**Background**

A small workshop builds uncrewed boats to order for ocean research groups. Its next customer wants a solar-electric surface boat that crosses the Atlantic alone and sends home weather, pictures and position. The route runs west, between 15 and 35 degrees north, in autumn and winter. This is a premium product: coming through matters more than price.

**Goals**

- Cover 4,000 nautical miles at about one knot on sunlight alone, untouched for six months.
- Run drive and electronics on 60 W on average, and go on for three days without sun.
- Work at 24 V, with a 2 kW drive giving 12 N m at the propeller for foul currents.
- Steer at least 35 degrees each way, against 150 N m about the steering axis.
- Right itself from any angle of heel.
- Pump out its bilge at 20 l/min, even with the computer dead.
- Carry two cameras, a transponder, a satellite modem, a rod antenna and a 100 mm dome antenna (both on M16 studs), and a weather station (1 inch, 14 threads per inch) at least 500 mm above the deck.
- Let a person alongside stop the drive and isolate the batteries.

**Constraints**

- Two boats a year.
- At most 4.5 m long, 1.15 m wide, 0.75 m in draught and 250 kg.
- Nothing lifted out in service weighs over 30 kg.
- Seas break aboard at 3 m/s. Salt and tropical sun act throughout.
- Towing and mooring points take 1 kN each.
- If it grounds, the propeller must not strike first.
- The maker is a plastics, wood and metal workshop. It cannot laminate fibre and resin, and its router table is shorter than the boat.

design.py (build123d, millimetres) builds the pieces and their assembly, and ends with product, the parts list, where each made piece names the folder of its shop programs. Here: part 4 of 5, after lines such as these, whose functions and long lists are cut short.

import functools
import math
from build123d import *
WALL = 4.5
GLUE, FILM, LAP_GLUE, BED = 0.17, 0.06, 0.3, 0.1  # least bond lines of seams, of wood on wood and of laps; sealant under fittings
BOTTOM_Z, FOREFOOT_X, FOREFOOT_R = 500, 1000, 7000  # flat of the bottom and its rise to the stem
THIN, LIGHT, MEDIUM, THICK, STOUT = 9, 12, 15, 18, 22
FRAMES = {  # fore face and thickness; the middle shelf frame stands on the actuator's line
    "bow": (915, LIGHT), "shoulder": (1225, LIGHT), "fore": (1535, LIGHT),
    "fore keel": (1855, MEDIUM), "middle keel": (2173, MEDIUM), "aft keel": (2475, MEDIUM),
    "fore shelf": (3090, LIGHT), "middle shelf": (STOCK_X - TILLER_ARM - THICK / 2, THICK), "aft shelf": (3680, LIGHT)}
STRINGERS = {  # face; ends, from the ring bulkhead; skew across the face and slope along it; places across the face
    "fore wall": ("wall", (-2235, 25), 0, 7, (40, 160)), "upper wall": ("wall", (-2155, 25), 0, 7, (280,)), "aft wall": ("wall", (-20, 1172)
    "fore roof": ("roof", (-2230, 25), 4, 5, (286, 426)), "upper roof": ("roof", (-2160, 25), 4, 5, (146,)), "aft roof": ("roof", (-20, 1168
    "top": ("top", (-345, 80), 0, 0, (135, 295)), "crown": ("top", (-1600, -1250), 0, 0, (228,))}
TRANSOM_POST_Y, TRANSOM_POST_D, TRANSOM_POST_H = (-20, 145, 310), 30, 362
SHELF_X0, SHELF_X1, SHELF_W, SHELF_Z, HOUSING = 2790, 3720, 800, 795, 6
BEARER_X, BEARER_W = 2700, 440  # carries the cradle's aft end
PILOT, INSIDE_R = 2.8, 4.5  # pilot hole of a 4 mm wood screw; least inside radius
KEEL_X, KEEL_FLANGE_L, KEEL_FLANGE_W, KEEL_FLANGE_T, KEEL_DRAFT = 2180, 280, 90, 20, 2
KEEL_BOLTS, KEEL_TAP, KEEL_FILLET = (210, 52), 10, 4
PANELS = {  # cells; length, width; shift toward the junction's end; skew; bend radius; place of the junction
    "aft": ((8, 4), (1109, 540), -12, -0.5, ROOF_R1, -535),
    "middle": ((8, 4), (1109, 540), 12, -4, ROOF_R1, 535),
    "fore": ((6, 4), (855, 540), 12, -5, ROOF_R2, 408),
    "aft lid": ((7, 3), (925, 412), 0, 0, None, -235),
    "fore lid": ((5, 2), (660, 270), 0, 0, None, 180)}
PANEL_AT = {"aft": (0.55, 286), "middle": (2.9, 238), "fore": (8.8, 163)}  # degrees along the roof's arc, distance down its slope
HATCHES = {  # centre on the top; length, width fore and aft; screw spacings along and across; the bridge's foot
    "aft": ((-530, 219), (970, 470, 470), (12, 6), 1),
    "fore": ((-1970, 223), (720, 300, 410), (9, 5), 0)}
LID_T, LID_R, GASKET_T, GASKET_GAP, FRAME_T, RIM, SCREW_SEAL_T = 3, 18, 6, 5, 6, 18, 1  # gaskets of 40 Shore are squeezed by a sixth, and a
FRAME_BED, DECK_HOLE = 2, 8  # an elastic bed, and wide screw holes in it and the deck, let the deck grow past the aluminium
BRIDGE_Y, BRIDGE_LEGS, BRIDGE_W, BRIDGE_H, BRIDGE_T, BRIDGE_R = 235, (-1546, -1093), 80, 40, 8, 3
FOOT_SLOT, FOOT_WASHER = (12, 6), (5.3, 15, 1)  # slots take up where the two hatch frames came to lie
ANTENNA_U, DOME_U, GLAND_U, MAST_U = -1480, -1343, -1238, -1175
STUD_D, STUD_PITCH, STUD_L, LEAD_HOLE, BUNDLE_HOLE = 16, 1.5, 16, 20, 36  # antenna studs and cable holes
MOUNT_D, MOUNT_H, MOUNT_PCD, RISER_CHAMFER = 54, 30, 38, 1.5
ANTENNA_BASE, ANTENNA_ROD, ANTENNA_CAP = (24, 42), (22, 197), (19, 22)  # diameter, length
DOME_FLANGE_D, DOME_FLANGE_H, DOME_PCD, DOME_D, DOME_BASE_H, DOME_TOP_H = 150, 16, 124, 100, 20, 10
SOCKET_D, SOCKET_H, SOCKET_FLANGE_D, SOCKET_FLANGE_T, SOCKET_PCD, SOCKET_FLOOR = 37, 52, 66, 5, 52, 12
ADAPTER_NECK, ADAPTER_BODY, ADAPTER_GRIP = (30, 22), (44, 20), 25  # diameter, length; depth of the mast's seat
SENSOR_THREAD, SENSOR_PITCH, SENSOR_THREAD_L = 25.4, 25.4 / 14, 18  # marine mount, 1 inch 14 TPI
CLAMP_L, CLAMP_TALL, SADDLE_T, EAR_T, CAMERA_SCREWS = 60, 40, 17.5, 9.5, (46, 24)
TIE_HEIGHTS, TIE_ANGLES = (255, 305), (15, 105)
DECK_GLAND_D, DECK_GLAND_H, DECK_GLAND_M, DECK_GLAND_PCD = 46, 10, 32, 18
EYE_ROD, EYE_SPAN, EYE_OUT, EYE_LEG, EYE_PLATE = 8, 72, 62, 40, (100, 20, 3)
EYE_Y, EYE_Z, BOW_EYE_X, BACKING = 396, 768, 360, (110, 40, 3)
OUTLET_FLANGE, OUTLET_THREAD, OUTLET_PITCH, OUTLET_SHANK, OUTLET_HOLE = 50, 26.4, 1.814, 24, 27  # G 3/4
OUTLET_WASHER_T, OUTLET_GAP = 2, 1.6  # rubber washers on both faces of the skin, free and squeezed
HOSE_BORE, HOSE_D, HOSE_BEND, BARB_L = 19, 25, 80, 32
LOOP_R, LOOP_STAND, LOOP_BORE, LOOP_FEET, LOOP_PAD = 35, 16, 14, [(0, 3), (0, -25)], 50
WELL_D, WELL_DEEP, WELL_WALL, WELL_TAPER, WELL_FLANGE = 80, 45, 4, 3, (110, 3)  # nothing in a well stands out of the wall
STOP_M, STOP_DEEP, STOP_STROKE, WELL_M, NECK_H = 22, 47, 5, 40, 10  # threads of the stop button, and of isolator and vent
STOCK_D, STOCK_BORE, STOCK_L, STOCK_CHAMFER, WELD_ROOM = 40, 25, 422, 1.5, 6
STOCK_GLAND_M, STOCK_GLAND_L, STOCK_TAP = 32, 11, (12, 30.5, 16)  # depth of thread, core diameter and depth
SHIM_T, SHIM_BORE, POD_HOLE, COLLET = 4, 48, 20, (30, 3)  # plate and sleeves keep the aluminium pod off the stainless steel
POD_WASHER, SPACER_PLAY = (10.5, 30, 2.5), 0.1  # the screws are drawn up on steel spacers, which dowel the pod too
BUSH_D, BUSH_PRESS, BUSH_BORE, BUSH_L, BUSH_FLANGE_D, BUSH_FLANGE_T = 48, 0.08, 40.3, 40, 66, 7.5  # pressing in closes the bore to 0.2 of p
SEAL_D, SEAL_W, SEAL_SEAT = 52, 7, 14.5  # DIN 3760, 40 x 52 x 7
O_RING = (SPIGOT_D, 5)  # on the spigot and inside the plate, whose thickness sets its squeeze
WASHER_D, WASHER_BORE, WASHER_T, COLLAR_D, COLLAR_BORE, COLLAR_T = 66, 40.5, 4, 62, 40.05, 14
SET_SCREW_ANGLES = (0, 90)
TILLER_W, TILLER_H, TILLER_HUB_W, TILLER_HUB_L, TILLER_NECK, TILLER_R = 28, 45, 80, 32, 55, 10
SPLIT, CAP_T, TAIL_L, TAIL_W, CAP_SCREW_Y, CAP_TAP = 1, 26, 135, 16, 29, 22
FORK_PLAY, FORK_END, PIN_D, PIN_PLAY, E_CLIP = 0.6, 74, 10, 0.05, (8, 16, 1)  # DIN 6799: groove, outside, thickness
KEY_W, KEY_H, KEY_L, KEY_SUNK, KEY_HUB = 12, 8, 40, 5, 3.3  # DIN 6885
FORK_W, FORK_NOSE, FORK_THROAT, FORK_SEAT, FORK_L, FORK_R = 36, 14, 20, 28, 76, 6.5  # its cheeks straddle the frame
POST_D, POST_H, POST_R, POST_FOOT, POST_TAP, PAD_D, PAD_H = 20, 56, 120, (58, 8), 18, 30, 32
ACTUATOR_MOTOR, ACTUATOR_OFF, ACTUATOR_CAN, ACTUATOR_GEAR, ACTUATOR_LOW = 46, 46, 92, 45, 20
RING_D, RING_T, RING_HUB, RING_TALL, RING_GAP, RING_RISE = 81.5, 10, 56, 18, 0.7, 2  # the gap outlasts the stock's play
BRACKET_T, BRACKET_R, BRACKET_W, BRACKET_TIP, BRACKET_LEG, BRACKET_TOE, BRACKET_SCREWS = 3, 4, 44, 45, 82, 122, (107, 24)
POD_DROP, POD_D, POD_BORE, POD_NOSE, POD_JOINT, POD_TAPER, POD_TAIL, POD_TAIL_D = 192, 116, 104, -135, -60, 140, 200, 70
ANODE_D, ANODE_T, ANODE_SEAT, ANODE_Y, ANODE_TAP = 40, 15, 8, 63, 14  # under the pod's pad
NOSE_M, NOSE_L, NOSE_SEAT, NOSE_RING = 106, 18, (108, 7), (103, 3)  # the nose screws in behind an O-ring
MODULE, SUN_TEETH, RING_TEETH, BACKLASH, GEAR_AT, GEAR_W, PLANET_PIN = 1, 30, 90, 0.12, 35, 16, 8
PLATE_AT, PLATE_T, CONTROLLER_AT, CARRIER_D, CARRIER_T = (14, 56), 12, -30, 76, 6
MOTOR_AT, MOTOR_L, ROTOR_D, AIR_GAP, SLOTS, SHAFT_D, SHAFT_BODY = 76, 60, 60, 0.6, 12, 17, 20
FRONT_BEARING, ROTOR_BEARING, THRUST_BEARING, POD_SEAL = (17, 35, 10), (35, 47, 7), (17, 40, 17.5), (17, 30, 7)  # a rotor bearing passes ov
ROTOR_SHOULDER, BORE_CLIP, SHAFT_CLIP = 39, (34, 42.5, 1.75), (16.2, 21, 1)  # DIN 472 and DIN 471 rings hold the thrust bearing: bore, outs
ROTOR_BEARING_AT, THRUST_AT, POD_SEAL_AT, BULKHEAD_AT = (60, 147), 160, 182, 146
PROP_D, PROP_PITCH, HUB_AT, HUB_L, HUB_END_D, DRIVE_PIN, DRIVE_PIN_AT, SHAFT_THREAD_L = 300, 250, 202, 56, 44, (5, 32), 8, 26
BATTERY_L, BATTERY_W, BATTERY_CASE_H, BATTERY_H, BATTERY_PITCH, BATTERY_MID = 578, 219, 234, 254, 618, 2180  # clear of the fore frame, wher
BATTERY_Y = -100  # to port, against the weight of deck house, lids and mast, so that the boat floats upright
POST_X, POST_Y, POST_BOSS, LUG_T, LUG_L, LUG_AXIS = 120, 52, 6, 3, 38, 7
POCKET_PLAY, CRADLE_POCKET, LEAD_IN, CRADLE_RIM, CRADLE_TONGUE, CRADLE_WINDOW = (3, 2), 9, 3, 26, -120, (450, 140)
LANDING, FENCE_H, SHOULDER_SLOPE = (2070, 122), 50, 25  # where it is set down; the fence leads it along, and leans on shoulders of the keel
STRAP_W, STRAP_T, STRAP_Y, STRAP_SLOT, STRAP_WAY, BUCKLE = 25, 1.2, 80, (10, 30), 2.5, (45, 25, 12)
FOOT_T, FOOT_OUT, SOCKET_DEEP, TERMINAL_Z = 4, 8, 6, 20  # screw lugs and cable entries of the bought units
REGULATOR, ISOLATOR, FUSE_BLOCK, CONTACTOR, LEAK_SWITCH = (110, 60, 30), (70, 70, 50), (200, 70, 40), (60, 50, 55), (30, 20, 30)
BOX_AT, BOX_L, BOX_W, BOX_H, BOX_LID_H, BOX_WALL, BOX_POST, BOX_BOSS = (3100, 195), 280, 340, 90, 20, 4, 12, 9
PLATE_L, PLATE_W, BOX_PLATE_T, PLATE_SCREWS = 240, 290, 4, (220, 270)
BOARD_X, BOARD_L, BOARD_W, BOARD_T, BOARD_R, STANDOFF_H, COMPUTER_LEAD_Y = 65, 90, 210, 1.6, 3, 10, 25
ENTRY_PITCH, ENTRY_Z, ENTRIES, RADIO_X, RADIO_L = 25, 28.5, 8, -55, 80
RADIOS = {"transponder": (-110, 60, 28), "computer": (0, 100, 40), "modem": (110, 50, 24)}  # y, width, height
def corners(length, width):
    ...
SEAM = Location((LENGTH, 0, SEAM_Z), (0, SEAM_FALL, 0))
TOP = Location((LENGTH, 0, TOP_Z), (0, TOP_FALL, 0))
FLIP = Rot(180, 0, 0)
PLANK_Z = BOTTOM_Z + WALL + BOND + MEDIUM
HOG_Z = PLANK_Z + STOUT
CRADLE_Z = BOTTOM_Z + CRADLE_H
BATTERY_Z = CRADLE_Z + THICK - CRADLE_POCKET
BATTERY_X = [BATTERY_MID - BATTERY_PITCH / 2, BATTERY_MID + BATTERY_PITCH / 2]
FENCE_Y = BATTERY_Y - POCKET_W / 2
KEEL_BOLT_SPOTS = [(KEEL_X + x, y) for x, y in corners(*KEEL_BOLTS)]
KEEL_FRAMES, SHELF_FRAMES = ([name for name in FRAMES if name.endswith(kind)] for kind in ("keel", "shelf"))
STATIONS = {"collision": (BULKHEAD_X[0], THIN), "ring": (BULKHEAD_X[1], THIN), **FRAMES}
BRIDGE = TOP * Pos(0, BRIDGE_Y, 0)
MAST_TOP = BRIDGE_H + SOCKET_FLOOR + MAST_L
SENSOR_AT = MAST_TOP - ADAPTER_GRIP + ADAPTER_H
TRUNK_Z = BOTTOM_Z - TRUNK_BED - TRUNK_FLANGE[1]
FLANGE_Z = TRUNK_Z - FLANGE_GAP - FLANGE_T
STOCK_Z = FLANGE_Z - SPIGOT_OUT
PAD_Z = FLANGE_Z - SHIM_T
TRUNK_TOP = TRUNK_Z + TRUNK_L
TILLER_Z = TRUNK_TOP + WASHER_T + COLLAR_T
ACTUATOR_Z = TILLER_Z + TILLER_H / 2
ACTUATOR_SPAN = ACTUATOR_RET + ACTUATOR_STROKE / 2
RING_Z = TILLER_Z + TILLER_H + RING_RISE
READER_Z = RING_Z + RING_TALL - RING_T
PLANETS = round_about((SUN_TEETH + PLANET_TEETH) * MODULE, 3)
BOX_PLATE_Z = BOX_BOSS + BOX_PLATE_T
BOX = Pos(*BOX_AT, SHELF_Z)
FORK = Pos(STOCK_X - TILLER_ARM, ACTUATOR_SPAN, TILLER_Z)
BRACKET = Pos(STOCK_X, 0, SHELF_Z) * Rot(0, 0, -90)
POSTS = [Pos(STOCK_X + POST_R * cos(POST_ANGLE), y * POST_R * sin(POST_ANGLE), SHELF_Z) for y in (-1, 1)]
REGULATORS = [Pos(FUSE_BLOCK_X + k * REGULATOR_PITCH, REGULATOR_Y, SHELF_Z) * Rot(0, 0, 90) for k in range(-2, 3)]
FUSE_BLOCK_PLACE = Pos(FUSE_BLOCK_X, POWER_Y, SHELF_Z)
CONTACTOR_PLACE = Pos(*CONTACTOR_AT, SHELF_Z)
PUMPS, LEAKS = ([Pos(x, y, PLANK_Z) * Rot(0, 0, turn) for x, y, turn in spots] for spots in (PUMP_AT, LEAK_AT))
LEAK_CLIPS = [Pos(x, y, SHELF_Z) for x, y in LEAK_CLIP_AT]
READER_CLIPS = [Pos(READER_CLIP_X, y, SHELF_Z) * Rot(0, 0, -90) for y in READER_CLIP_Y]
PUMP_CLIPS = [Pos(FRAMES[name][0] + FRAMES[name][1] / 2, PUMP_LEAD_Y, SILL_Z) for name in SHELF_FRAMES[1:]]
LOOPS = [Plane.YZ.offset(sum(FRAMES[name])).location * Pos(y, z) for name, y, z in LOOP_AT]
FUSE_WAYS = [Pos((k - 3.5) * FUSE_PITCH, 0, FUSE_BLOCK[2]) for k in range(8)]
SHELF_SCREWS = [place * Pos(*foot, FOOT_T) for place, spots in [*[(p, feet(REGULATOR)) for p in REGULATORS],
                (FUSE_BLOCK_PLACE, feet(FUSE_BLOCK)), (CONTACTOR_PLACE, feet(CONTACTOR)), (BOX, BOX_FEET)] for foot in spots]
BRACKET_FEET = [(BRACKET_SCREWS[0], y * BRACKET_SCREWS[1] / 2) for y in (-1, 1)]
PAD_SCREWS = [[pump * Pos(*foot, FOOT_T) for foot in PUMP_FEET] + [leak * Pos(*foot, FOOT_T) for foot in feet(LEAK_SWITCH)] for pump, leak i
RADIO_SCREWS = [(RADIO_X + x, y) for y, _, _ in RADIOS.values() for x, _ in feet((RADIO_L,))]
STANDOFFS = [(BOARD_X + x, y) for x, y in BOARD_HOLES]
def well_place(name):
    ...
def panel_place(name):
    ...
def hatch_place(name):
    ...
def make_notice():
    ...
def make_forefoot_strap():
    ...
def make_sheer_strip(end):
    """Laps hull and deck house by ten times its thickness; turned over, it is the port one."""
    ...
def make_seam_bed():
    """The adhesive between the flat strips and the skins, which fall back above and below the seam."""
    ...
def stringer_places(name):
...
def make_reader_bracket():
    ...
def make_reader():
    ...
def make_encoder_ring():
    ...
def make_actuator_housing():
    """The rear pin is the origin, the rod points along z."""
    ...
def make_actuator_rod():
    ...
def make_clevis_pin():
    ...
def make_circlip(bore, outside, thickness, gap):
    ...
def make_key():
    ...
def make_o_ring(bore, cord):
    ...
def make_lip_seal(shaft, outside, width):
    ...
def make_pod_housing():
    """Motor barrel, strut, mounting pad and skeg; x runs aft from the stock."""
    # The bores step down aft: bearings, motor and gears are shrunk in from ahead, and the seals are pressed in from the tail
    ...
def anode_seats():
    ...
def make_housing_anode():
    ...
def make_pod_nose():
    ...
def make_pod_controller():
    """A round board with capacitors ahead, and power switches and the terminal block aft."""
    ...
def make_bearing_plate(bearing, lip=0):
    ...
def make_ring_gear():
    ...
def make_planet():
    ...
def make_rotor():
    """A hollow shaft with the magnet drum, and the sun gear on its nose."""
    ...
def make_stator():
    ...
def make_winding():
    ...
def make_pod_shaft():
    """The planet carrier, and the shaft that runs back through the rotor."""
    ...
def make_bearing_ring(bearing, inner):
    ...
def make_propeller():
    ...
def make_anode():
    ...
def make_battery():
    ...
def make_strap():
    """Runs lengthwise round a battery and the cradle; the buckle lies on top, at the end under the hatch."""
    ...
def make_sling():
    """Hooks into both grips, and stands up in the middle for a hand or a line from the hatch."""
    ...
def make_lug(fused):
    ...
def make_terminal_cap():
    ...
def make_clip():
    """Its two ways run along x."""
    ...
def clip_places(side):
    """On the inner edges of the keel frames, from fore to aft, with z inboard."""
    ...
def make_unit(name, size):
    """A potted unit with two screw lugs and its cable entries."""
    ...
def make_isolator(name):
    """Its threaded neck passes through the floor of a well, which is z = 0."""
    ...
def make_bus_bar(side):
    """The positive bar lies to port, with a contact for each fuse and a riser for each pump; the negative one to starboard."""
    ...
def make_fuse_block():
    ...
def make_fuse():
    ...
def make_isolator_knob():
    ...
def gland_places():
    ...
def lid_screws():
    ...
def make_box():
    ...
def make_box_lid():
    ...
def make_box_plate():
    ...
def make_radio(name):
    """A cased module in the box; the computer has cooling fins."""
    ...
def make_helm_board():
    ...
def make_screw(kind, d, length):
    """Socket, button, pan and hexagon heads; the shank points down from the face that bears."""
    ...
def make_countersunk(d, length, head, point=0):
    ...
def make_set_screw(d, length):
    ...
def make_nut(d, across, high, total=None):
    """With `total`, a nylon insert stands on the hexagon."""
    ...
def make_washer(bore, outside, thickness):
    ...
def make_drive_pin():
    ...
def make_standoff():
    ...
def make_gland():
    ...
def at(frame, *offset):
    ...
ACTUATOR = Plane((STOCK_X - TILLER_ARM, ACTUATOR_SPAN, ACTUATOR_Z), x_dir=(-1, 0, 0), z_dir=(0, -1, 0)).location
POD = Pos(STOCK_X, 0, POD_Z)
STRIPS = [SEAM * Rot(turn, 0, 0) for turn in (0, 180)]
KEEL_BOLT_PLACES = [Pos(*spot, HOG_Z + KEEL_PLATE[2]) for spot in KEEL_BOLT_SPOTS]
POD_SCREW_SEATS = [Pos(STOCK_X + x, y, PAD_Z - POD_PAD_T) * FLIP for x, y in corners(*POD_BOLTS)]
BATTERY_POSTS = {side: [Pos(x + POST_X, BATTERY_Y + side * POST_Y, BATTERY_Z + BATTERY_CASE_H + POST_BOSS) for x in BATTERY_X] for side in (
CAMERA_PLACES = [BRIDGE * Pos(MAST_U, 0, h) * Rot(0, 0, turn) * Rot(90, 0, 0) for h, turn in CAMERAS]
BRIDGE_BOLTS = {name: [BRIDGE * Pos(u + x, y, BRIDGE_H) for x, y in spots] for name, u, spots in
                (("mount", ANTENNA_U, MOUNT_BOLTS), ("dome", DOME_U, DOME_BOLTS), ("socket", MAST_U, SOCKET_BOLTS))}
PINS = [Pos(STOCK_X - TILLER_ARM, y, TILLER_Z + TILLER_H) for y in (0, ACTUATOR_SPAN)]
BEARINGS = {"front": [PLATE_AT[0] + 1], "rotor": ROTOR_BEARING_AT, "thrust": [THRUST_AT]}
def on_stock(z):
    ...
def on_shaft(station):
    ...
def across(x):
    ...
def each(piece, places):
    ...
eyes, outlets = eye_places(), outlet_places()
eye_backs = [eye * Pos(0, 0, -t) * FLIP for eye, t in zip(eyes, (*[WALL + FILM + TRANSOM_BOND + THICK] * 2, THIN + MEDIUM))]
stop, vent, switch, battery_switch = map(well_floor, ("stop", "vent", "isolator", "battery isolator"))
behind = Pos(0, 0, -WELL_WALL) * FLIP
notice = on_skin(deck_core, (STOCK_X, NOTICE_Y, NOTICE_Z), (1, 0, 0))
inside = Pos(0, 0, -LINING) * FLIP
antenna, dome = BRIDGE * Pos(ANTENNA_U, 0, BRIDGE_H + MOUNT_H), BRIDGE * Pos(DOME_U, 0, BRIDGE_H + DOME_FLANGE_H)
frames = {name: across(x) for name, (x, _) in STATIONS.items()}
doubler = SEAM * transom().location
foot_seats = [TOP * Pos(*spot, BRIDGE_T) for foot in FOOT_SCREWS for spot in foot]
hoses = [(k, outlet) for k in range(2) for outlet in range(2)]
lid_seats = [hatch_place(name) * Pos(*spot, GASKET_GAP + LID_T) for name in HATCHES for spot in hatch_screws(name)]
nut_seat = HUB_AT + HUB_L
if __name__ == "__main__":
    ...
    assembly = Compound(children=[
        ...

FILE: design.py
        SEAM * Pos(0, 0, -THIN) * make_foredeck(),  # Foredeck-1
        SEAM * Pos(0, 0, -THIN) * make_foredeck_bed(),  # Foredeck bed-1
        SEAM * Pos(0, 0, -THIN - MEDIUM) * make_bow_doubler(),  # Bow doubler-1
        SEAM * make_bow_foam(),  # Bow foam-1
        notice * make_notice(),  # Notice-1
        frames["collision"] * make_ring_frame("collision"),  # Collision bulkhead-1
        frames["ring"] * make_ring_frame("ring"),  # Ring bulkhead-1
        frames["bow"] * make_ring_frame("bow"),  # Bow frame-1
        frames["shoulder"] * make_ring_frame("shoulder"),  # Shoulder frame-1
        frames["fore"] * make_ring_frame("fore"),  # Fore frame-1
        frames["fore keel"] * make_ring_frame("fore keel"),  # Fore keel frame-1
        frames["middle keel"] * make_ring_frame("middle keel"),  # Middle keel frame-1
        frames["aft keel"] * make_ring_frame("aft keel"),  # Aft keel frame-1
        frames["fore shelf"] * make_ring_frame("fore shelf"),  # Fore shelf frame-1
        frames["middle shelf"] * make_ring_frame("middle shelf"),  # Middle shelf frame-1
        frames["aft shelf"] * make_ring_frame("aft shelf"),  # Aft shelf frame-1
        make_framing_bed(),  # Framing bed-1
        *each(make_stringer("fore wall"), stringer_places("fore wall")),  # Fore wall stringer
        *each(make_stringer("upper wall"), stringer_places("upper wall")),  # Upper wall stringer
        *each(make_stringer("aft wall"), stringer_places("aft wall")),  # Aft wall stringer
        *each(make_stringer("fore roof"), stringer_places("fore roof")),  # Fore roof stringer
        *each(make_stringer("upper roof"), stringer_places("upper roof")),  # Upper roof stringer
        *each(make_stringer("aft roof"), stringer_places("aft roof")),  # Aft roof stringer
        *each(make_stringer("top"), stringer_places("top")),  # Top stringer
        *each(make_stringer("crown"), stringer_places("crown")),  # Crown stringer
        *each(make_transom_post(), transom_post_places()),  # Transom post
        make_stringer_bed(),  # Stringer bed-1
        *each(make_sheer_strip("fore"), STRIPS),  # Fore sheer strip
        *each(make_sheer_strip("aft"), STRIPS),  # Aft sheer strip
        SEAM * make_seam_bed(),  # Seam bed-1
        doubler * make_transom_doubler(),  # Transom doubler-1
        SEAM * beam_place() * make_transom_beam(),  # Transom beam-1
        make_forefoot_strap(),  # Forefoot strap-1
        Pos(0, 0, PLANK_Z - MEDIUM) * make_keel_plank(),  # Keel plank-1
        Pos(0, 0, PLANK_Z) * make_hog(),  # Hog-1
        Pos(0, 0, PLANK_Z - MEDIUM) * make_aft_plank(),  # Aft plank-1
        make_plank_bed(),  # Plank bed-1
        across(BEARER_X) * make_bearer(),  # Aft bearer-1
        Pos(0, 0, CRADLE_Z) * make_cradle(),  # Cradle-1
        Pos(BATTERY_MID, FENCE_Y, CRADLE_Z + INSIDE_R) * Rot(90, 0, 0) * make_fence(),  # Cradle fence-1
        *each(make_clip(), clip_places(-1) + clip_places(1) + LEAK_CLIPS + READER_CLIPS + PUMP_CLIPS),  # Cable clip
        Pos(0, 0, SHELF_Z - MEDIUM) * make_shelf(),  # Shelf-1
        Pos(KEEL_X, 0, BOTTOM_Z) * make_keel(),  # Keel-1
        *each(make_keel_sleeve(), [Pos(*spot, BOTTOM_Z) for spot in KEEL_BOLT_SPOTS]),  # Keel sleeve
        *each(make_keel_plate(), [Pos(KEEL_X + x * KEEL_BOLTS[0] / 2, 0, HOG_Z) for x in (-1, 1)]),  # Keel plate
        *each(make_washer(10.5, 20, 2), KEEL_BOLT_PLACES),  # Keel washer
        *each(make_screw("hexagon", 10, 70), [place * Pos(0, 0, 2) for place in KEEL_BOLT_PLACES]),  # Keel bolt

        panel_place("aft") * make_laminate("aft"),  # Aft panel-1
        panel_place("aft") * make_cells("aft"),  # Aft panel cells-1
        panel_place("middle") * make_laminate("middle"),  # Middle panel-1
        panel_place("middle") * make_cells("middle"),  # Middle panel cells-1
        panel_place("fore") * make_laminate("fore"),  # Fore panel-1
        panel_place("fore") * make_cells("fore"),  # Fore panel cells-1
        panel_place("aft lid") * make_laminate("aft lid"),  # Aft top panel-1
        panel_place("aft lid") * make_cells("aft lid"),  # Aft top panel cells-1
        panel_place("fore lid") * make_laminate("fore lid"),  # Fore top panel-1
        panel_place("fore lid") * make_cells("fore lid"),  # Fore top panel cells-1
        hatch_place("aft") * Pos(0, 0, GASKET_GAP) * make_lid("aft"),  # Aft lid-1
        hatch_place("fore") * Pos(0, 0, GASKET_GAP) * make_lid("fore"),  # Fore lid-1
        hatch_place("aft") * make_gasket("aft"),  # Aft gasket-1
        hatch_place("fore") * make_gasket("fore"),  # Fore gasket-1
        hatch_place("aft") * Pos(0, 0, -WALL - FRAME_BED) * make_frame("aft", FRAME_BED, DECK_HOLE),  # Aft frame bed-1
        hatch_place("fore") * Pos(0, 0, -WALL - FRAME_BED) * make_frame("fore", FRAME_BED, DECK_HOLE),  # Fore frame bed-1
        hatch_place("aft") * Pos(0, 0, -WALL - FRAME_BED - FRAME_T) * make_frame("aft"),  # Aft hatch frame-1
        hatch_place("fore") * Pos(0, 0, -WALL - FRAME_BED - FRAME_T) * make_frame("fore"),  # Fore hatch frame-1
        *each(make_washer(5.3, 10, SCREW_SEAL_T), lid_seats),  # Lid screw seal
        *each(make_screw("button", 5, 25), [seat * Pos(0, 0, SCREW_SEAL_T) for seat in lid_seats]),  # Lid screw

        BRIDGE * make_bridge(),  # Bridge-1
        *each(make_washer(*FOOT_WASHER), foot_seats),  # Bridge washer
        *each(make_screw("socket", 5, 25), [seat * Pos(0, 0, FOOT_WASHER[2]) for seat in foot_seats]),  # Bridge screw
        *each(make_grommet(LEAD_HOLE), [BRIDGE * Pos(u, 0, BRIDGE_H - BRIDGE_T) * FLIP for u in (ANTENNA_U, DOME_U, MAST_U)]),  # Lead grommet
        BRIDGE * Pos(GLAND_U, 0, BRIDGE_H) * make_grommet(BUNDLE_HOLE),  # Bundle grommet-1
        BRIDGE * Pos(ANTENNA_U, 0, BRIDGE_H) * make_antenna_mount(),  # Antenna mount-1
        antenna * antenna_base(*ANTENNA_BASE),  # Antenna base-1
        antenna * Pos(0, 0, ANTENNA_BASE[1]) * round_top(*ANTENNA_ROD, 1),  # Antenna rod-1
        antenna * Pos(0, 0, ANTENNA_BASE[1] + ANTENNA_ROD[1]) * round_top(*ANTENNA_CAP, 6),  # Antenna cap-1
        BRIDGE * Pos(DOME_U, 0, BRIDGE_H) * make_dome_flange(),  # Dome flange-1
        dome * antenna_base(DOME_D, DOME_BASE_H),  # Dome antenna-1
        dome * Pos(0, 0, DOME_BASE_H) * round_top(DOME_D, DOME_TOP_H, 6),  # Dome cover-1
        BRIDGE * Pos(MAST_U, 0, BRIDGE_H) * make_mast_socket(),  # Mast socket-1
        BRIDGE * Pos(MAST_U, 0, BRIDGE_H + SOCKET_FLOOR) * make_mast(),  # Mast-1
        BRIDGE * Pos(MAST_U, 0, MAST_TOP - ADAPTER_GRIP) * make_sensor_adapter(),  # Sensor adapter-1
        BRIDGE * Pos(MAST_U, 0, SENSOR_AT) * make_weather_station(),  # Weather station-1
        *each(make_screw("socket", 5, 45), [place * Pos(0, 0, MOUNT_H) for place in BRIDGE_BOLTS["mount"]]),  # Mount screw
        *each(make_screw("socket", 5, 35), [place * Pos(0, 0, DOME_FLANGE_H) for place in BRIDGE_BOLTS["dome"]]),  # Dome screw
        *each(make_screw("socket", 5, 20), [place * Pos(0, 0, SOCKET_FLANGE_T) for place in BRIDGE_BOLTS["socket"]]),  # Socket screw
        *each(make_nut(5, 8, 4.7, 6.2), [place * Pos(0, 0, -BRIDGE_T) * FLIP for places in BRIDGE_BOLTS.values() for place in places]),  # Bridge nut
        *each(make_camera_saddle(), CAMERA_PLACES),  # Camera saddle
        *each(make_camera_cap(), [place * FLIP for place in CAMERA_PLACES]),  # Camera cap
        *each(make_camera(), [place * Pos(0, 0, SADDLE_T) for place in CAMERA_PLACES]),  # Camera
        *each(make_screw("socket", 4, 35), [place * FLIP * Pos(*spot, EAR_T) for place in CAMERA_PLACES for spot in corners(*CAMERA_SCREWS)]),  # Camera screw
        *each(make_cable_tie(), [BRIDGE * Pos(MAST_U, 0, h) for h in TIE_HEIGHTS]),  # Cable tie
        BRIDGE * Pos(GLAND_U, 0, 0) * make_deck_gland(),  # Deck gland-1
        BRIDGE * Pos(GLAND_U, 0, 0) * inside * make_nut(DECK_GLAND_M, 41, 7),  # Deck gland nut-1

        *each(make_eye(), eyes),  # Eye
        *each(make_backing_plate(), eye_backs),  # Backing plate
        *each(make_nut(8, 13, 6.8, 9.2), [back * Pos(x * EYE_SPAN / 2, 0, BACKING[2]) for back in eye_backs for x in (-1, 1)]),  # Eye nut
        well_place("stop") * make_well(STOP_M),  # Stop well-1
        *each(make_well(WELL_M), [well_place("isolator"), well_place("vent"), well_place("battery isolator")]),  # Well
        stop * make_stop_body(),  # Stop button-1
        stop * make_stop_head(),  # Stop button head-1
        stop * behind * make_nut(STOP_M, 27, 6),  # Stop button nut-1
        switch * make_isolator("isolator"),  # Isolator-1
        switch * Pos(0, 0, NECK_H) * make_isolator_knob(),  # Isolator knob-1
        battery_switch * make_isolator("battery isolator"),  # Battery isolator-1
        battery_switch * Pos(0, 0, NECK_H) * make_isolator_knob(),  # Battery isolator knob-1
        vent * make_vent(),  # Vent-1
        *each(make_nut(WELL_M, 50, 7), [switch, vent * behind, battery_switch]),  # Well nut
        *each(make_skin_fitting(), [outlet * Pos(0, 0, OUTLET_GAP) for outlet in outlets]),  # Skin fitting
        *each(make_nut(OUTLET_THREAD, 34, 8), [outlet * inside * Pos(0, 0, OUTLET_GAP) for outlet in outlets]),  # Skin fitting nut
        *each(make_washer(OUTLET_THREAD + 0.2, 40, OUTLET_WASHER_T), [outlet * face * Pos(0, 0, OUTLET_GAP - OUTLET_WASHER_T) for outlet in outlets for face in (Pos(), inside)]),  # Skin fitting washer
        *each(make_pump(), PUMPS),  # Bilge pump
        *each(make_vented_loop(), LOOPS),  # Vented loop
        *each(make_countersunk(4, 16, 8, 4), [loop * Pos(*foot, FOOT_T) for loop in LOOPS for foot in LOOP_FEET]),  # Loop screw
        make_hose(0, 0),  # Fore riser hose-1
        make_hose(0, 1),  # Fore hose-1
        make_hose(1, 0),  # Aft riser hose-1
        make_hose(1, 1),  # Aft hose-1
        *each(make_hose_clip(), [end * Pos(0, 0, z) * Rot(0, 0, 180) for k, outlet in hoses for end in hose_ends(k)[outlet] for z in (9, 22)]),  # Hose clip
        *each(make_unit("leak switch", LEAK_SWITCH), LEAKS),  # Leak switch
        *each(make_countersunk(4, 16, 8, 4), PAD_SCREWS[0] + PAD_SCREWS[1]),  # Pad screw

        on_stock(TRUNK_Z) * make_trunk(),  # Trunk-1
        on_stock(BOTTOM_Z) * make_trunk_bed(),  # Trunk bed-1
        on_stock(TRUNK_Z) * make_lower_bush(),  # Lower bush-1
        on_stock(TRUNK_TOP - SEAL_SEAT - BUSH_L) * make_upper_bush(),  # Upper bush-1
        *each(make_lip_seal(STOCK_D, SEAL_D, SEAL_W), [on_stock(TRUNK_TOP - SEAL_SEAT + k * SEAL_W) * FLIP for k in (1, 2)]),  # Stock seal
        on_stock(TRUNK_TOP) * make_thrust_washer(),  # Thrust washer-1
        on_stock(STOCK_Z) * make_stock(),  # Stock-1
        on_stock(FLANGE_Z) * make_stock_flange(),  # Stock flange-1
        on_stock(PAD_Z) * make_isolating_plate(),  # Isolating plate-1
        on_stock(PAD_Z + SHIM_T / 2) * make_o_ring(*O_RING),  # Flange seal-1
        on_stock(STOCK_Z + STOCK_L) * make_stock_gland(),  # Stock gland-1
        *each(make_isolating_sleeve(), POD_SCREW_SEATS),  # Isolating sleeve
        *each(make_pod_spacer(), [seat * Pos(0, 0, COLLET[1]) * FLIP for seat in POD_SCREW_SEATS]),  # Pod spacer
        *each(make_washer(*POD_WASHER), [seat * Pos(0, 0, COLLET[1]) for seat in POD_SCREW_SEATS]),  # Pod washer
        *each(make_screw("socket", 10, 40), [seat * Pos(0, 0, COLLET[1] + POD_WASHER[2]) for seat in POD_SCREW_SEATS]),  # Pod screw
        on_stock(TRUNK_TOP + WASHER_T) * make_collar(),  # Collar-1
        *each(make_set_screw(6, 10), [on_stock(TRUNK_TOP + WASHER_T) * radial(angle, STOCK_D / 2 + 10, COLLAR_T / 2) for angle in SET_SCREW_ANGLES]),  # Collar screw
        on_stock(ACTUATOR_Z) * radial(180, STOCK_D / 2 - KEY_SUNK, 0) * make_key(),  # Key-1
        on_stock(TILLER_Z) * make_tiller(),  # Tiller-1
        on_stock(TILLER_Z) * make_tiller_cap(),  # Tiller cap-1
        *each(make_screw("socket", 8, 45), [on_stock(ACTUATOR_Z) * Pos(0, y * CAP_SCREW_Y) * radial(0, CAP_T, 0) for y in (-1, 1)]),  # Cap screw
        on_stock(RING_Z) * make_encoder_ring(),  # Encoder ring-1
        *each(make_set_screw(4, 8), [on_stock(RING_Z) * radial(angle, STOCK_D / 2 + 8, (RING_TALL - RING_T) / 2) for angle in SET_SCREW_ANGLES]),  # Ring screw
        BRACKET * make_reader_bracket(),  # Reader bracket-1
        *each(make_countersunk(4, 16, 8, 4), [BRACKET * Pos(*foot, BRACKET_T) for foot in BRACKET_FEET]),  # Bracket screw
        BRACKET * Pos(0, 0, READER_Z - SHELF_Z) * make_reader(),  # Encoder reader-1
        *each(make_screw("socket", 3, 10), [BRACKET * Pos(*spot, READER_Z - SHELF_Z + RING_T - 3.2) for spot in reader_screws()]),  # Reader screw
        FORK * make_fork(),  # Actuator fork-1
        *each(make_screw("hexagon", 8, 50), [FORK * place for place in fork_bolts(-FORK_W / 2)]),  # Fork bolt
        *each(make_washer(8.4, 16, 1.6), [FORK * place for place in fork_bolts(FORK_W / 2)]),  # Fork washer
        *each(make_nut(8, 13, 6.8, 9.2), [FORK * place for place in fork_bolts(FORK_W / 2 + 1.6)]),  # Fork nut
        *each(make_stop_post(), POSTS),  # Stop post
        *each(make_stop_pad(), [post * Pos(0, 0, POST_H - PAD_H - 1) for post in POSTS]),  # Stop pad
        *each(make_washer(9, 28, 3), [post * Pos(0, 0, -MEDIUM) * FLIP for post in POSTS]),  # Shelf washer
        *each(make_screw("hexagon", 8, 30), [post * Pos(0, 0, -MEDIUM - 3) * FLIP for post in POSTS]),  # Shelf bolt
        ACTUATOR * make_actuator_housing(),  # Actuator housing-1
        ACTUATOR * Pos(-ACTUATOR_OFF, 0, ACTUATOR_LOW + ACTUATOR_GEAR) * round_top(ACTUATOR_MOTOR - 4, ACTUATOR_CAN, 3),  # Actuator motor-1
        ACTUATOR * Pos(0, 0, ACTUATOR_SPAN) * make_actuator_rod(),  # Actuator rod-1
        *each(make_clevis_pin(), PINS),  # Clevis pin
        *each(make_circlip(*E_CLIP, 6.5), [pin * Pos(0, 0, -TILLER_H - 0.32 - E_CLIP[2]) for pin in PINS]),  # E-clip

        POD * make_pod_housing(),  # Pod housing-1
        *each(make_housing_anode(), [POD * seat for seat in anode_seats()]),  # Housing anode
        *each(make_screw("socket", 6, 20), [POD * seat * Pos(0, 0, ANODE_SEAT) for seat in anode_seats()]),  # Anode screw
        on_shaft(POD_JOINT) * make_pod_nose(),  # Pod nose-1
        on_shaft(POD_JOINT + NOSE_SEAT[1] / 2 + 0.5) * make_o_ring(*NOSE_RING),  # Pod nose seal-1
        on_shaft(CONTROLLER_AT) * make_pod_controller(),  # Pod controller-1
        on_shaft(PLATE_AT[0]) * make_bearing_plate(FRONT_BEARING),  # Pod front plate-1
        on_shaft(PLATE_AT[1]) * make_bearing_plate(ROTOR_BEARING, ROTOR_BEARING_AT[0] - PLATE_AT[1]),  # Pod rotor plate-1
        on_shaft(GEAR_AT) * make_ring_gear(),  # Pod ring gear-1
        *each(make_planet(), [on_shaft(GEAR_AT) * Pos(*spot) for spot in PLANETS]),  # Pod planet
        on_shaft(MOTOR_AT) * make_stator(),  # Pod stator-1
        on_shaft(MOTOR_AT) * make_winding(),  # Pod winding-1
        on_shaft(0) * make_rotor(),  # Pod rotor-1
        on_shaft(0) * make_pod_shaft(),  # Pod shaft-1
        *each(make_bearing_ring(FRONT_BEARING, True), map(on_shaft, BEARINGS["front"])),  # Front bearing inner
        *each(make_bearing_ring(FRONT_BEARING, False), map(on_shaft, BEARINGS["front"])),  # Front bearing outer
        *each(make_bearing_ring(ROTOR_BEARING, True), map(on_shaft, BEARINGS["rotor"])),  # Rotor bearing inner
        *each(make_bearing_ring(ROTOR_BEARING, False), map(on_shaft, BEARINGS["rotor"])),  # Rotor bearing outer
        *each(make_bearing_ring(THRUST_BEARING, True), map(on_shaft, BEARINGS["thrust"])),  # Thrust bearing inner
        *each(make_bearing_ring(THRUST_BEARING, False), map(on_shaft, BEARINGS["thrust"])),  # Thrust bearing outer
        on_shaft(THRUST_AT - BORE_CLIP[2]) * make_circlip(*BORE_CLIP, 8),  # Pod bore clip-1
        on_shaft(THRUST_AT + THRUST_BEARING[2]) * make_circlip(*SHAFT_CLIP, 3),  # Pod shaft clip-1
        *each(make_lip_seal(*POD_SEAL), [on_shaft(POD_SEAL_AT + k * (POD_SEAL[2] + 1)) for k in range(2)]),  # Pod seal
        on_shaft(HUB_AT + DRIVE_PIN_AT) * radial(0, -DRIVE_PIN[1] / 2, 0) * make_drive_pin(),  # Drive pin-1
        on_shaft(HUB_AT) * make_propeller(),  # Propeller-1
        on_shaft(nut_seat) * make_washer(10.5, 30, 2.5),  # Propeller washer-1
        on_shaft(nut_seat + 2.5) * make_nut(10, 16, 8.4, 11.4),  # Propeller nut-1
        on_shaft(nut_seat + 2.5 + 11.4) * make_anode(),  # Anode-1

        *each(make_battery(), [Pos(x, BATTERY_Y, BATTERY_Z) for x in BATTERY_X]),  # Battery
        *each(make_strap(), [Pos(x, BATTERY_Y + way * STRAP_Y, CRADLE_Z) * Rot(0, 0, 180 * k) for k, x in enumerate(BATTERY_X) for way in (-1, 1)]),  # Battery strap
        *each(make_sling(), [Pos(x, BATTERY_Y, BATTERY_Z) for x in BATTERY_X]),  # Battery sling
        *each(make_lug(True), BATTERY_POSTS[-1]),  # Terminal fuse
        *each(make_lug(False), BATTERY_POSTS[1]),  # Battery lug
        *each(make_nut(8, 13, 6.8, 9.2), [post * Pos(0, 0, LUG_T) for posts in BATTERY_POSTS.values() for post in posts]),  # Terminal nut
        *each(make_terminal_cap(), [post * Pos(0, 0, LUG_T) for post in BATTERY_POSTS[-1]]),  # Terminal cap
        *each(make_unit("regulator", REGULATOR), REGULATORS),  # Solar regulator
        FUSE_BLOCK_PLACE * make_fuse_block(),  # Fuse block-1
        FUSE_BLOCK_PLACE * make_bus_bar(-1),  # Positive bar-1
        FUSE_BLOCK_PLACE * make_bus_bar(1),  # Negative bar-1
        *each(make_fuse(), [FUSE_BLOCK_PLACE * way for way in FUSE_WAYS[2:-1]]),  # Blade fuse
        FUSE_BLOCK_PLACE * FUSE_WAYS[1] * make_fuse(),  # Box fuse-1
        *each(make_fuse(), [FUSE_BLOCK_PLACE * way for way in (FUSE_WAYS[0], FUSE_WAYS[-1])]),  # Pump fuse
        CONTACTOR_PLACE * make_unit("contactor", CONTACTOR),  # Contactor-1
        *each(make_countersunk(4, 16, 8, 4), SHELF_SCREWS),  # Shelf screw
        BOX * make_box(),  # Electronics box-1
        BOX * Pos(0, 0, BOX_H + BOX_LID_H) * FLIP * make_box_lid(),  # Box lid-1
        *each(make_screw("pan", 4, 30), [BOX * Pos(*spot, BOX_H + BOX_LID_H) for spot in lid_screws()]),  # Box lid screw
        *each(make_gland(), [BOX * place for place in gland_places()]),  # Box gland
        BOX * Pos(0, 0, BOX_BOSS) * make_box_plate(),  # Box plate-1
        *each(make_screw("pan", 4, 10), [BOX * Pos(*spot, BOX_PLATE_Z) for spot in corners(*PLATE_SCREWS)]),  # Plate screw
        BOX * Pos(RADIO_X, RADIOS["transponder"][0], BOX_PLATE_Z) * make_radio("transponder"),  # Transponder-1
        BOX * Pos(RADIO_X, RADIOS["computer"][0], BOX_PLATE_Z) * make_radio("computer"),  # Computer-1
        BOX * Pos(RADIO_X, RADIOS["modem"][0], BOX_PLATE_Z) * make_radio("modem"),  # Satellite modem-1
        *each(make_screw("pan", 3, 6), [BOX * Pos(*spot, BOX_PLATE_Z + 2) for spot in RADIO_SCREWS]),  # Module screw
        *each(make_standoff(), [BOX * Pos(*spot, BOX_PLATE_Z) for spot in STANDOFFS]),  # Standoff
        BOX * Pos(BOARD_X, 0, BOX_PLATE_Z + STANDOFF_H) * make_helm_board(),  # Helm board-1
        *each(make_screw("pan", 3, 6), [BOX * Pos(*spot, BOX_PLATE_Z + STANDOFF_H + BOARD_T) for spot in STANDOFFS]),  # Board screw
    ])

    def made(name, material, finish):
        return {name: {"folder": name.lower().replace(" ", "_"), "material": material, "finish": finish}}

    def bought(name, what, material, finish, grams, *threads, **more):
        return {name: {"bought": what, "material": material, "finish": finish, "grams": grams, **({"threads": list(threads)} if threads else {}), **more}}

    def thread(male, d, pitch, start, end):
        return {"male": male, "d": d, "pitch": pitch, "from": list(start), "to": list(end)}

    def shank(d, pitch, length):
        return thread(True, d, pitch, (0, 0, 0), (0, 0, -length))

    def tapped(d, pitch, frame, depth):
        return thread(False, d, pitch, frame.position, at(frame, 0, 0, -depth))

    def copies(name, count, first=1):
        return [f"{name}-{k}" for k in range(first, first + count)]

    def put(names, way=(0, 0, 1), travel=900):
        return {"put": names.split(", ") if isinstance(names, str) else names, "from": list(way), "travel": travel}

    def lower(names, *moves):
        """Lowered into the hull, and then moved sideways to its place."""
        return {"put": names.split(", ") if isinstance(names, str) else names, "path": [*map(list, moves), [0, 0, 900]]}

    def outward(frame):
        return Plane(frame).z_dir

    def group(name, first, *steps):
        return {"group": name, "steps": [{"put": [first] if isinstance(first, str) else first}, *steps]}

    LIME, WHITE, WOOD, ALLOY, SHEET, STEEL, ACETAL = "#d5eca8 paint", "#f2f3ee paint", "plywood", "aluminium 6061-T6", "aluminium 5052-H32", "stainless steel 316", "acetal (POM)"
    POD_UNIT = "pod drive 24 V 2 kW, brushless motor with planetary gearbox 4 to 1 and controller"
    ACTUATOR_UNIT = "electric linear actuator 24 V 4 A, 2500 N, 12 mm/s, holds 4000 N, stroke 150, with end switches"
    ROD_ANTENNA, DOME_ANTENNA = "marine rod antenna 162 MHz, 260 long, M16 stud", "dome antenna for Iridium and GNSS with two leads, 100 across, M16 stud"
    STOP_BUTTON, ISOLATOR_UNIT = "emergency stop button 22 mm, 30 mm head, twist release, 1 NC, IP67", "two-circuit battery isolator switch 48 V 200 A, panel mount M40, IP67"
    BATTERY_ISOLATOR_UNIT = f"{ISOLATOR_UNIT}, entries for four 25 mm2 leads"
    DISTRIBUTOR = "fused distribution block 32 V, two keyed battery plugs, one 100 A way with its bolted fuse and eight blade ways, with negative bar"
    FRAME_NAMES = [f"{name.capitalize()} frame" for name in FRAMES]
    STRINGER_NAMES = {name: f"{name.capitalize()} stringer" for name in STRINGERS}
    SEALANT = "elastic polyurethane adhesive sealant"
    HOSE_NAMES = ["Fore riser hose", "Fore hose", "Aft riser hose", "Aft hose"]
    PANEL_NAMES = {"aft": "Aft panel", "middle": "Middle panel", "fore": "Fore panel", "aft lid": "Aft top panel", "fore lid": "Fore top panel"}
    pieces = {}
    for key, name in PANEL_NAMES.items():
        (along, wide), (length, width) = PANELS[key][:2]
        what = f"flexible marine solar panel {round(along * wide * 3.3)} W {round(along * wide * 0.57)} V, {length} x {width}, junction with keyed socket behind"
        pieces |= bought(name, what, "PET", "#eeecf2 plastic" if key in PANEL_AT else "#2a3140 plastic", round(length * width / 550))
        pieces |= bought(name + " cells", what, "silicon", "#161c2c plastic", along * wide * 8)
    for kind in [
            made("Port hull", "ASA", LIME), made("Starboard hull", "ASA", LIME), made("Stem", "PA12", LIME), made("Fore deck house", "ASA", WHITE), made("Aft deck house", "ASA", WHITE),
            made("Foredeck", WOOD, WHITE), made("Notice", "PET", "#c9401f plastic"),
            *[made(name, WOOD, "plywood") for name in ("Collision bulkhead", "Ring bulkhead", *FRAME_NAMES, "Transom doubler", "Transom beam", "Bow doubler", "Keel plank", "Hog", "Aft plank",
                                                       "Aft bearer", "Cradle", "Cradle fence", "Shelf")],
            *[made(name, "spruce", "spruce") for name in (*STRINGER_NAMES.values(), "Transom post")],
            *[made(name, "ASA", "white plastic") for name in ("Fore sheer strip", "Aft sheer strip", "Deck joint strap", "Forefoot strap")],
            made("Stop well", "PA12", WHITE), made("Well", "PA12", WHITE),
            made("Keel", "cast iron", "#c9cbc8 paint"),
            *[made(f"{end} {name}", material, finish) for end in ("Aft", "Fore") for name, material, finish in
              (("lid", SHEET, "#39414f paint"), ("gasket", "rubber EPDM", "black rubber"), ("hatch frame", SHEET, "aluminium"))],
            made("Bridge", ALLOY, "white paint"), made("Antenna mount", ALLOY, "white paint"), made("Dome flange", ALLOY, "#d8cfa8 paint"),
            made("Mast socket", ALLOY, "white paint"), made("Mast", ALLOY, "black paint"), made("Sensor adapter", ALLOY, "white paint"),
            made("Camera saddle", "PA12", "black plastic"), made("Camera cap", "PA12", "black plastic"), made("Backing plate", STEEL, "stainless steel"),
            made("Trunk", "phenolic laminate", "#8a6a3c plastic"), *[made(name, ACETAL, "white plastic") for name in ("Lower bush", "Upper bush", "Thrust washer", "Isolating plate", "Isolating sleeve")],
            *[made(name, STEEL, "stainless steel") for name in ("Stock", "Stock flange", "Collar", "Keel plate", "Keel sleeve", "Pod spacer")],
            *[made(name, ALLOY, "aluminium") for name in ("Tiller", "Tiller cap", "Actuator fork", "Stop post")], made("Stop pad", "rubber EPDM", "black rubber"),
            made("Reader bracket", SHEET, "aluminium"), made("Box plate", SHEET, "aluminium"), made("Helm board", "FR4", "green plastic"),

            *[{name: {"bought": size, "material": STEEL, "finish": "stainless steel"}} for name, size in {
                "Keel bolt": "ISO4017 M10x70", "Lid screw": "ISO7380 M5x25", "Bridge screw": "ISO4762 M5x25", "Mount screw": "ISO4762 M5x45", "Dome screw": "ISO4762 M5x35",
                "Socket screw": "ISO4762 M5x20", "Bridge nut": "ISO7040 M5", "Camera screw": "ISO4762 M4x35", "Eye nut": "ISO7040 M8", "Pad screw": "WOOD 4x16",
                "Pod screw": "ISO4762 M10x40", "Collar screw": "ISO4026 M6x10", "Cap screw": "ISO4762 M8x45", "Ring screw": "ISO4026 M4x8", "Bracket screw": "WOOD 4x16",
                "Reader screw": "ISO4762 M3x10", "Shelf bolt": "ISO4017 M8x30", "E-clip": "DIN6799 8", "Drive pin": "ISO2338 5x32", "Propeller nut": "ISO7040 M10",
                "Terminal nut": "ISO7040 M8", "Shelf screw": "WOOD 4x16", "Box lid screw": "ISO7045 M4x30", "Plate screw": "ISO7045 M4x10", "Module screw": "ISO7045 M3x6",
                "Board screw": "ISO7045 M3x6", "Keel washer": "ISO7089 M10", "Anode screw": "ISO4762 M6x20", "Loop screw": "WOOD 4x16",
                "Fork bolt": "ISO4017 M8x50", "Fork washer": "ISO7089 M8", "Fork nut": "ISO7040 M8"}.items()],
            *[bought(name, "large washer ISO7093 M10, 30 x 2.5, stainless", STEEL, "stainless steel", 12) for name in ("Propeller washer", "Pod washer")],
            bought("Bridge washer", "large washer ISO7093 M5, 15 x 1, stainless", STEEL, "stainless steel", 1.2),
            {"Lid screw seal": {"bought": "NYLON M5", "finish": "white plastic"}}, {"Flange seal": {"bought": "ORING 35x5", "material": "rubber NBR", "finish": "black rubber"}},
            bought("Lead grommet", "push-in sleeve grommet for a 20 mm hole, EPDM", "rubber EPDM", "white rubber", 2),
            bought("Bundle grommet", "push-in sleeve grommet for a 36 mm hole, EPDM", "rubber EPDM", "white rubber", 3),
            bought("Cable clip", "glue-on clip for two 6 mm leads, nylon", "pa66", "black plastic", 2),
            bought("Terminal cap", "insulating cap for an M8 nut, EPDM", "rubber EPDM", "red rubber", 3),
            bought("Shelf washer", "extra large washer ISO7094 M8, 28 x 3, stainless", STEEL, "stainless steel", 13),
            bought("Key", "parallel key DIN6885 A 12 x 8 x 40, stainless", STEEL, "stainless steel", 28),
            bought("Clevis pin", "grooved clevis pin 10 x 50, stainless", STEEL, "stainless steel", 38),
            bought("Standoff", "brass spacer M3 x 10 with stud", "brass", "brass", 2.2, shank(3, 0.5, 6), tapped(3, 0.5, Pos(0, 0, STANDOFF_H), 6)),
            bought("Stock seal", "rotary shaft seal 40 x 52 x 7, type A, nbr, stainless spring", "rubber NBR", "black rubber", 14),
            bought("Stock gland", "cable gland M32 x 1.5 with an insert for three cables, IP68", "pa6", "grey plastic", 32, shank(STOCK_GLAND_M, 1.5, STOCK_GLAND_L)),
            bought("Bow foam", "two-part polyurethane pouring resin for closed-cell buoyancy foam, 35 kg/m3", "foam", "#e6d9a8 plastic", 1500),
            bought("Aft frame bed", SEALANT, "polyurethane", "black rubber", 200), bought("Fore frame bed", SEALANT, "polyurethane", "black rubber", 160),
            *[bought(name, SEALANT, "polyurethane", "white rubber", round(bed().volume * 0.0012)) for name, bed in
              (("Plank bed", make_plank_bed), ("Framing bed", make_framing_bed), ("Stringer bed", make_stringer_bed), ("Foredeck bed", make_foredeck_bed), ("Trunk bed", make_trunk_bed))],
            bought("Seam bed", "two-part methacrylate adhesive resin, fills gaps to 4 mm", "acrylic", "white plastic", round(make_seam_bed().volume * 0.001)),
            bought("Cable tie", "cable tie 3.6 x 200, nylon, 180 N", "pa66", "black plastic", 1, flexible=True),
            bought("Eye", "U-bolt M8 x 72 with face plate, stainless", STEEL, "stainless steel", 125,
                   *[thread(True, 8, 1.25, (x * EYE_SPAN / 2, 0, 0), (x * EYE_SPAN / 2, 0, -EYE_LEG)) for x in (-1, 1)]),

            bought("Antenna base", ROD_ANTENNA, STEEL, "#6f747a paint", 110, shank(STUD_D, STUD_PITCH, STUD_L)), bought("Antenna rod", ROD_ANTENNA, "glass fibre", "white plastic", 70),
            bought("Antenna cap", ROD_ANTENNA, "PVC", "black plastic", 6),
            bought("Dome antenna", DOME_ANTENNA, "aluminium", "#b9bdc2 paint", 190, shank(STUD_D, STUD_PITCH, STUD_L)), bought("Dome cover", DOME_ANTENNA, "ASA", "#4c5666 plastic", 40),
            bought("Weather station", "ultrasonic weather station with GNSS receiver and compass, 24 V 2 W, 1-14 mount", "ASA", "white plastic", 285,
                   thread(False, SENSOR_THREAD, SENSOR_PITCH, (0, 0, 0), (0, 0, SENSOR_THREAD_L + 3))),
            bought("Camera", "sealed camera 5 V 1 W, IP68", "aluminium", "black paint", 70, *[tapped(4, 0.7, Pos(*spot) * FLIP, 10) for spot in corners(*CAMERA_SCREWS)]),
            bought("Deck gland", "deck cable gland M32 x 1.5 for six cables, IP68", "pa6", "white plastic", 28, shank(DECK_GLAND_M, 1.5, 14)),
            bought("Deck gland nut", "locknut M32 x 1.5, nylon", "pa6", "white plastic", 6, tapped(DECK_GLAND_M, 1.5, FLIP, 7)),
            bought("Stop button", STOP_BUTTON, "pa6", "yellow plastic", 30, shank(STOP_M, 1.5, 13)), bought("Stop button head", STOP_BUTTON, "pa6", "red plastic", 9),
            bought("Stop button nut", "locknut M22 x 1.5, nylon", "pa6", "grey plastic", 4, tapped(STOP_M, 1.5, FLIP, 6)),
            bought("Vent", "battery vent M40 x 1.5, IP68: membrane 60 l/min at 1 kPa, and relief valve that opens at 5 kPa", "pa6", "white plastic", 35, shank(WELL_M, 1.5, 13)),
            bought("Well nut", "locknut M40 x 1.5, nylon", "pa6", "white plastic", 8, tapped(WELL_M, 1.5, FLIP, 7)),
            bought("Skin fitting", "skin fitting G 3/4 with 19 mm hose tail", "pa6", "white plastic", 24, shank(OUTLET_THREAD, OUTLET_PITCH, OUTLET_SHANK)),
            bought("Skin fitting nut", "back nut G 3/4, nylon", "pa6", "white plastic", 5, tapped(OUTLET_THREAD, OUTLET_PITCH, FLIP, 8)),
            bought("Skin fitting washer", "sealing washer G 3/4, 40 x 2", "rubber EPDM", "black rubber", 2),
            bought("Bilge pump", "automatic bilge pump 24 V 2 A, 30 l/min, with non-return valve", "ABS", "#2f5fb0 plastic", 380),
            bought("Vented loop", "vented loop for 19 mm hose, with air valve", "pa6", "black plastic", 70),
            *[bought(name, f"bilge hose 19 x 25, {length:.0f} long", "rubber EPDM", "black rubber", round(0.255 * length), tube=HOSE_D)
              for name, length in zip(HOSE_NAMES, (round(hose_path(*hose).length, -1) for hose in hoses))],
            bought("Hose clip", "worm-drive hose clip 20 to 32, stainless", STEEL, "stainless steel", 12),
            bought("Leak switch", "water-sensing switch 5 V, potted", "ABS", "yellow plastic", 25),

            bought("Encoder ring", "magnetic encoder ring 81, bore 40, absolute, coarse poles for a wide gap", "stainless steel 430", "black magnetic rim on steel", 384,
                   *[tapped(4, 0.7, radial(angle, RING_HUB / 2, (RING_TALL - RING_T) / 2), 8) for angle in SET_SCREW_ANGLES]),
            bought("Encoder reader", "magnetic encoder reader 5 V, absolute 14 bit, SSI, air gap 0.1 to 1.3, IP67", "zinc die casting", "zinc", 32),
            bought("Actuator housing", ACTUATOR_UNIT, "aluminium and zinc", "aluminium", 890), bought("Actuator motor", ACTUATOR_UNIT, "steel", "black paint", 525),
            bought("Actuator rod", ACTUATOR_UNIT, "stainless steel", "chrome", 565),
            bought("Pod housing", POD_UNIT, "aluminium A356", "#3a3d42 paint", 4670, *[tapped(6, 1, seat, ANODE_TAP) for seat in anode_seats()]),
            bought("Housing anode", "disc anode 40 x 15 for one M6 screw, zinc", "zinc", "zinc", 115),
            bought("Pod nose seal", POD_UNIT, "rubber NBR", "black rubber", 3), bought("Pod bore clip", POD_UNIT, "spring steel", "blackened steel", 5),
            bought("Pod shaft clip", POD_UNIT, "spring steel", "blackened steel", 1),
            bought("Pod nose", POD_UNIT, "aluminium A356", "#3a3d42 paint", 560), bought("Pod controller", POD_UNIT, "FR4", "green plastic", 220),
            *[bought(name, POD_UNIT, "aluminium", "aluminium", 200) for name in ("Pod front plate", "Pod rotor plate")],
            *[bought(name, POD_UNIT, "case-hardening steel 16MnCr5", "steel", grams) for name, grams in (("Pod ring gear", 263), ("Pod planet", 80), ("Pod rotor", 1440))],
            bought("Pod stator", POD_UNIT, "electrical steel M270-35A", "blackened steel", 1800), bought("Pod winding", POD_UNIT, "copper", "copper", 900),
            bought("Pod shaft", POD_UNIT, STEEL, "stainless steel", 770, thread(True, 10, 1.5, (0, 0, nut_seat - 0.5), (0, 0, nut_seat - 0.5 + SHAFT_THREAD_L))),
            *[bought(f"{name} bearing {ring}", POD_UNIT, "bearing steel 100Cr6", "steel", grams) for name, pair in (("Front", (14, 26)), ("Rotor", (10, 17)), ("Thrust", (33, 62)))
              for ring, grams in zip(("inner", "outer"), pair)],
            bought("Pod seal", POD_UNIT, "rubber NBR", "black rubber", 7),
            bought("Propeller", f"three-blade propeller {PROP_D} x {PROP_PITCH}, right-handed, pin drive", "PA6-GF30", "#e8641b plastic", 310),
            bought("Anode", "shaft anode M10, zinc", "zinc", "zinc", 100, tapped(10, 1.5, FLIP, 16)),

            bought("Battery", "lithium-ion battery 24 V 3.5 kWh, IP67, with protection board and thermistor", "ABS", "#44484e plastic", 25000,
                   *[thread(True, 8, 1.25, (POST_X, y * POST_Y, BATTERY_CASE_H + POST_BOSS), (POST_X, y * POST_Y, BATTERY_H)) for y in (-1, 1)]),
            bought("Battery strap", "webbing strap 25 mm with cam buckle", "polyester webbing", "black fabric", 90, flexible=True),
            bought("Battery sling", "battery carrying strap 25 mm with two flat hooks", "polyester webbing", "#e8641b fabric", 80, flexible=True),
            bought("Terminal fuse", "battery terminal fuse 58 V 125 A, M8, for 25 mm2", "copper", "red plastic", 60),
            bought("Battery lug", "tube lug 25 mm2, M8, tinned", "copper", "tin", 14),
            bought("Solar regulator", "step-up solar regulator 24 V 8 A, potted", "aluminium", "#2f5fb0 paint", 260),
            bought("Isolator", ISOLATOR_UNIT, "pa6", "black plastic", 320, thread(True, WELL_M, 1.5, (0, 0, NECK_H), (0, 0, -WELL_WALL))), bought("Isolator knob", ISOLATOR_UNIT, "pa6", "red plastic", 25),
            bought("Battery isolator", BATTERY_ISOLATOR_UNIT, "pa6", "black plastic", 320, thread(True, WELL_M, 1.5, (0, 0, NECK_H), (0, 0, -WELL_WALL))),
            bought("Battery isolator knob", BATTERY_ISOLATOR_UNIT, "pa6", "red plastic", 25),
            bought("Fuse block", DISTRIBUTOR, "PC", "black plastic", 270), bought("Positive bar", DISTRIBUTOR, "brass", "brass", 170), bought("Negative bar", DISTRIBUTOR, "brass", "brass", 70),
            bought("Blade fuse", "blade fuse 32 V 10 A", "pa6", "red plastic", 1.4), bought("Pump fuse", "blade fuse 32 V 4 A", "pa6", "#e79ab0 plastic", 1.4),
            bought("Box fuse", "blade fuse 32 V 15 A", "pa6", "#2f5fb0 plastic", 1.4),
            bought("Contactor", "sealed contactor 100 A, coil 24 V 2 W", "PBT", "grey plastic", 210),
            bought("Electronics box", "polycarbonate enclosure 340 x 280 x 90, IP67, 14 entries M12, brass inserts M4", "PC", "light grey plastic", 1020,
                   *[tapped(12, 1.5, place, BOX_WALL) for place in gland_places()], *[tapped(4, 0.7, Pos(*spot, BOX_H), 14) for spot in lid_screws()],
                   *[tapped(4, 0.7, Pos(*spot, BOX_BOSS), BOX_BOSS - 2) for spot in corners(*PLATE_SCREWS)]),
            bought("Box lid", "enclosure lid 340 x 280 x 20 with foamed-in gasket", "PC", "clear", 560),
            {"Box gland": {"bought": "GLAND M12", "finish": "black plastic"}},
            bought("Transponder", "ship identification transponder with GNSS receiver, sockets for VHF and GNSS antennas, 5 V 2 W", "aluminium", "#2f5fb0 paint", 180),
            bought("Computer", "fanless single-board computer in finned case, 24 V 4 W", "aluminium", "black paint", 340),
            bought("Satellite modem", "short-burst satellite modem 5 V 1 W", "aluminium", "aluminium", 110)]:
        pieces |= kind

    up, aft, fore, down, seam, top = (0, 0, 1), (1, 0, 0), (-1, 0, 0), (0, 0, -1), outward(SEAM), outward(TOP)
    bulkheads, frame_names, hose_names = ["Collision bulkhead-1", "Ring bulkhead-1"], [f"{name}-1" for name in FRAME_NAMES], [f"{name}-1" for name in HOSE_NAMES]
    fore_frames, keel_frames, shelf_frames = frame_names[:6], frame_names[3:6], frame_names[6:]
    fore_strips, aft_strips = copies("Fore sheer strip", 2), copies("Aft sheer strip", 2)
    sides, fore_house, aft_house = ["Port hull-1", "Starboard hull-1"], "Fore deck house-1", "Aft deck house-1"
    stringers = {name: copies(piece, len(STRINGERS[name][4])) for name, piece in STRINGER_NAMES.items()}
    posts, stations = copies("Transom post", len(TRANSOM_POST_Y)), dict(zip(STATIONS, bulkheads + frame_names))
    planks, wells = ["Keel plank-1", "Aft plank-1"], ["Stop well-1", *copies("Well", 3)]
    pod_fixed = ["Pod housing-1", "Pod nose-1", "Pod nose seal-1", "Pod bore clip-1", "Pod controller-1", "Pod front plate-1", "Pod rotor plate-1", "Pod ring gear-1", "Pod stator-1", "Pod winding-1",
                 "Front bearing outer-1", *copies("Rotor bearing outer", 2), "Thrust bearing outer-1", *copies("Pod seal", 2)]
    pod_shaft, pod_rotor = ["Pod shaft-1", "Pod shaft clip-1", "Front bearing inner-1", "Thrust bearing inner-1"], ["Pod rotor-1", *copies("Rotor bearing inner", 2)]
    pod_fittings = ["Isolating plate-1", "Flange seal-1", *[copy for name in ("Isolating sleeve", "Pod spacer", "Pod washer", "Pod screw") for copy in copies(name, 4)],
                    *copies("Housing anode", 2), *copies("Anode screw", 2)]
    clips, fuses = copies("Cable clip", 2 * len(KEEL_FRAMES)), [*copies("Blade fuse", len(PANELS)), "Box fuse-1", *copies("Pump fuse", 2)]
    shelf_clips = copies("Cable clip", len(LEAK_CLIPS + READER_CLIPS), len(clips) + 1)
    sill_clips = copies("Cable clip", len(PUMP_CLIPS), len(clips + shelf_clips) + 1)
    grommets = [*copies("Lead grommet", 3), "Bundle grommet-1"]
    ratio = 1 + RING_TEETH / SUN_TEETH

    def hinge(name, on, moves, place, axis, **more):
        return {"name": name, "type": "hinge", "on": on, "moves": moves, "at": list(place.position), "axis": list(axis), **more}

    def camera_steps(k):
        way = outward(CAMERA_PLACES[k])
        return [put(f"Camera saddle-{k + 1}", way, 60), put(f"Camera-{k + 1}", way, 60), put(f"Camera cap-{k + 1}", -way, 60), put(copies("Camera screw", 4, 4 * k + 1), -way, 60)]

    def loop_steps(k):
        return [lower(f"Vented loop-{k + 1}", (30, 0, 0)), lower(copies("Loop screw", 2, 2 * k + 1), (70, 0, 0))]

    def outlet_steps(k):
        way, pair = outward(outlets[k]), hose_names[2 * k:2 * k + 2]
        return [put(f"Skin fitting washer-{2 * k + 1}", way, 100), put(f"Skin fitting-{k + 1}", way, 100),
                lower(f"Skin fitting washer-{2 * k + 2}", way * -100), lower(f"Skin fitting nut-{k + 1}", way * -100),
                {"put": pair, "in_place": "threaded"},  # each hose, clips on it, is bent and pushed on its tails
                *[{"put": copies("Hose clip", 4, 8 * k + 4 * n + 1), "along": hose} for n, hose in enumerate(pair)]]

    def battery_steps(k):
        """Leads and sling go on at the bench. Through the fore hatch, as in service, the battery is set down on the apron and slid until it drops into its pocket."""
        along, over, clear = (LANDING[0] - BATTERY_X[k], 0, 0), (0, LANDING[1] - BATTERY_Y, 0), (0, HATCHES["fore"][0][1] - RIM - LANDING[1], 200)
        return [group(f"battery {k + 1}", f"Battery-{k + 1}", {"put": [f"Battery sling-{k + 1}"], "in_place": "tied"}, put(f"Terminal fuse-{k + 1}, Battery lug-{k + 1}", up, 40),
                      put(f"Terminal nut-{k + 1}, Terminal nut-{k + 3}", up, 40), put(f"Terminal cap-{k + 1}", up, 40)),
                lower(f"@battery {k + 1}", (0, 0, CRADLE_POCKET + BED), *((over, along) if k else (along, over)), clear)]

    def bedded(name):
        return {"put": [f"{name} bed-1"], "in_place": "poured"}

    product = {
        "name": "Mahi Two solar autonomous surface vessel",
        "yearly": 2,
        "pieces": pieces,
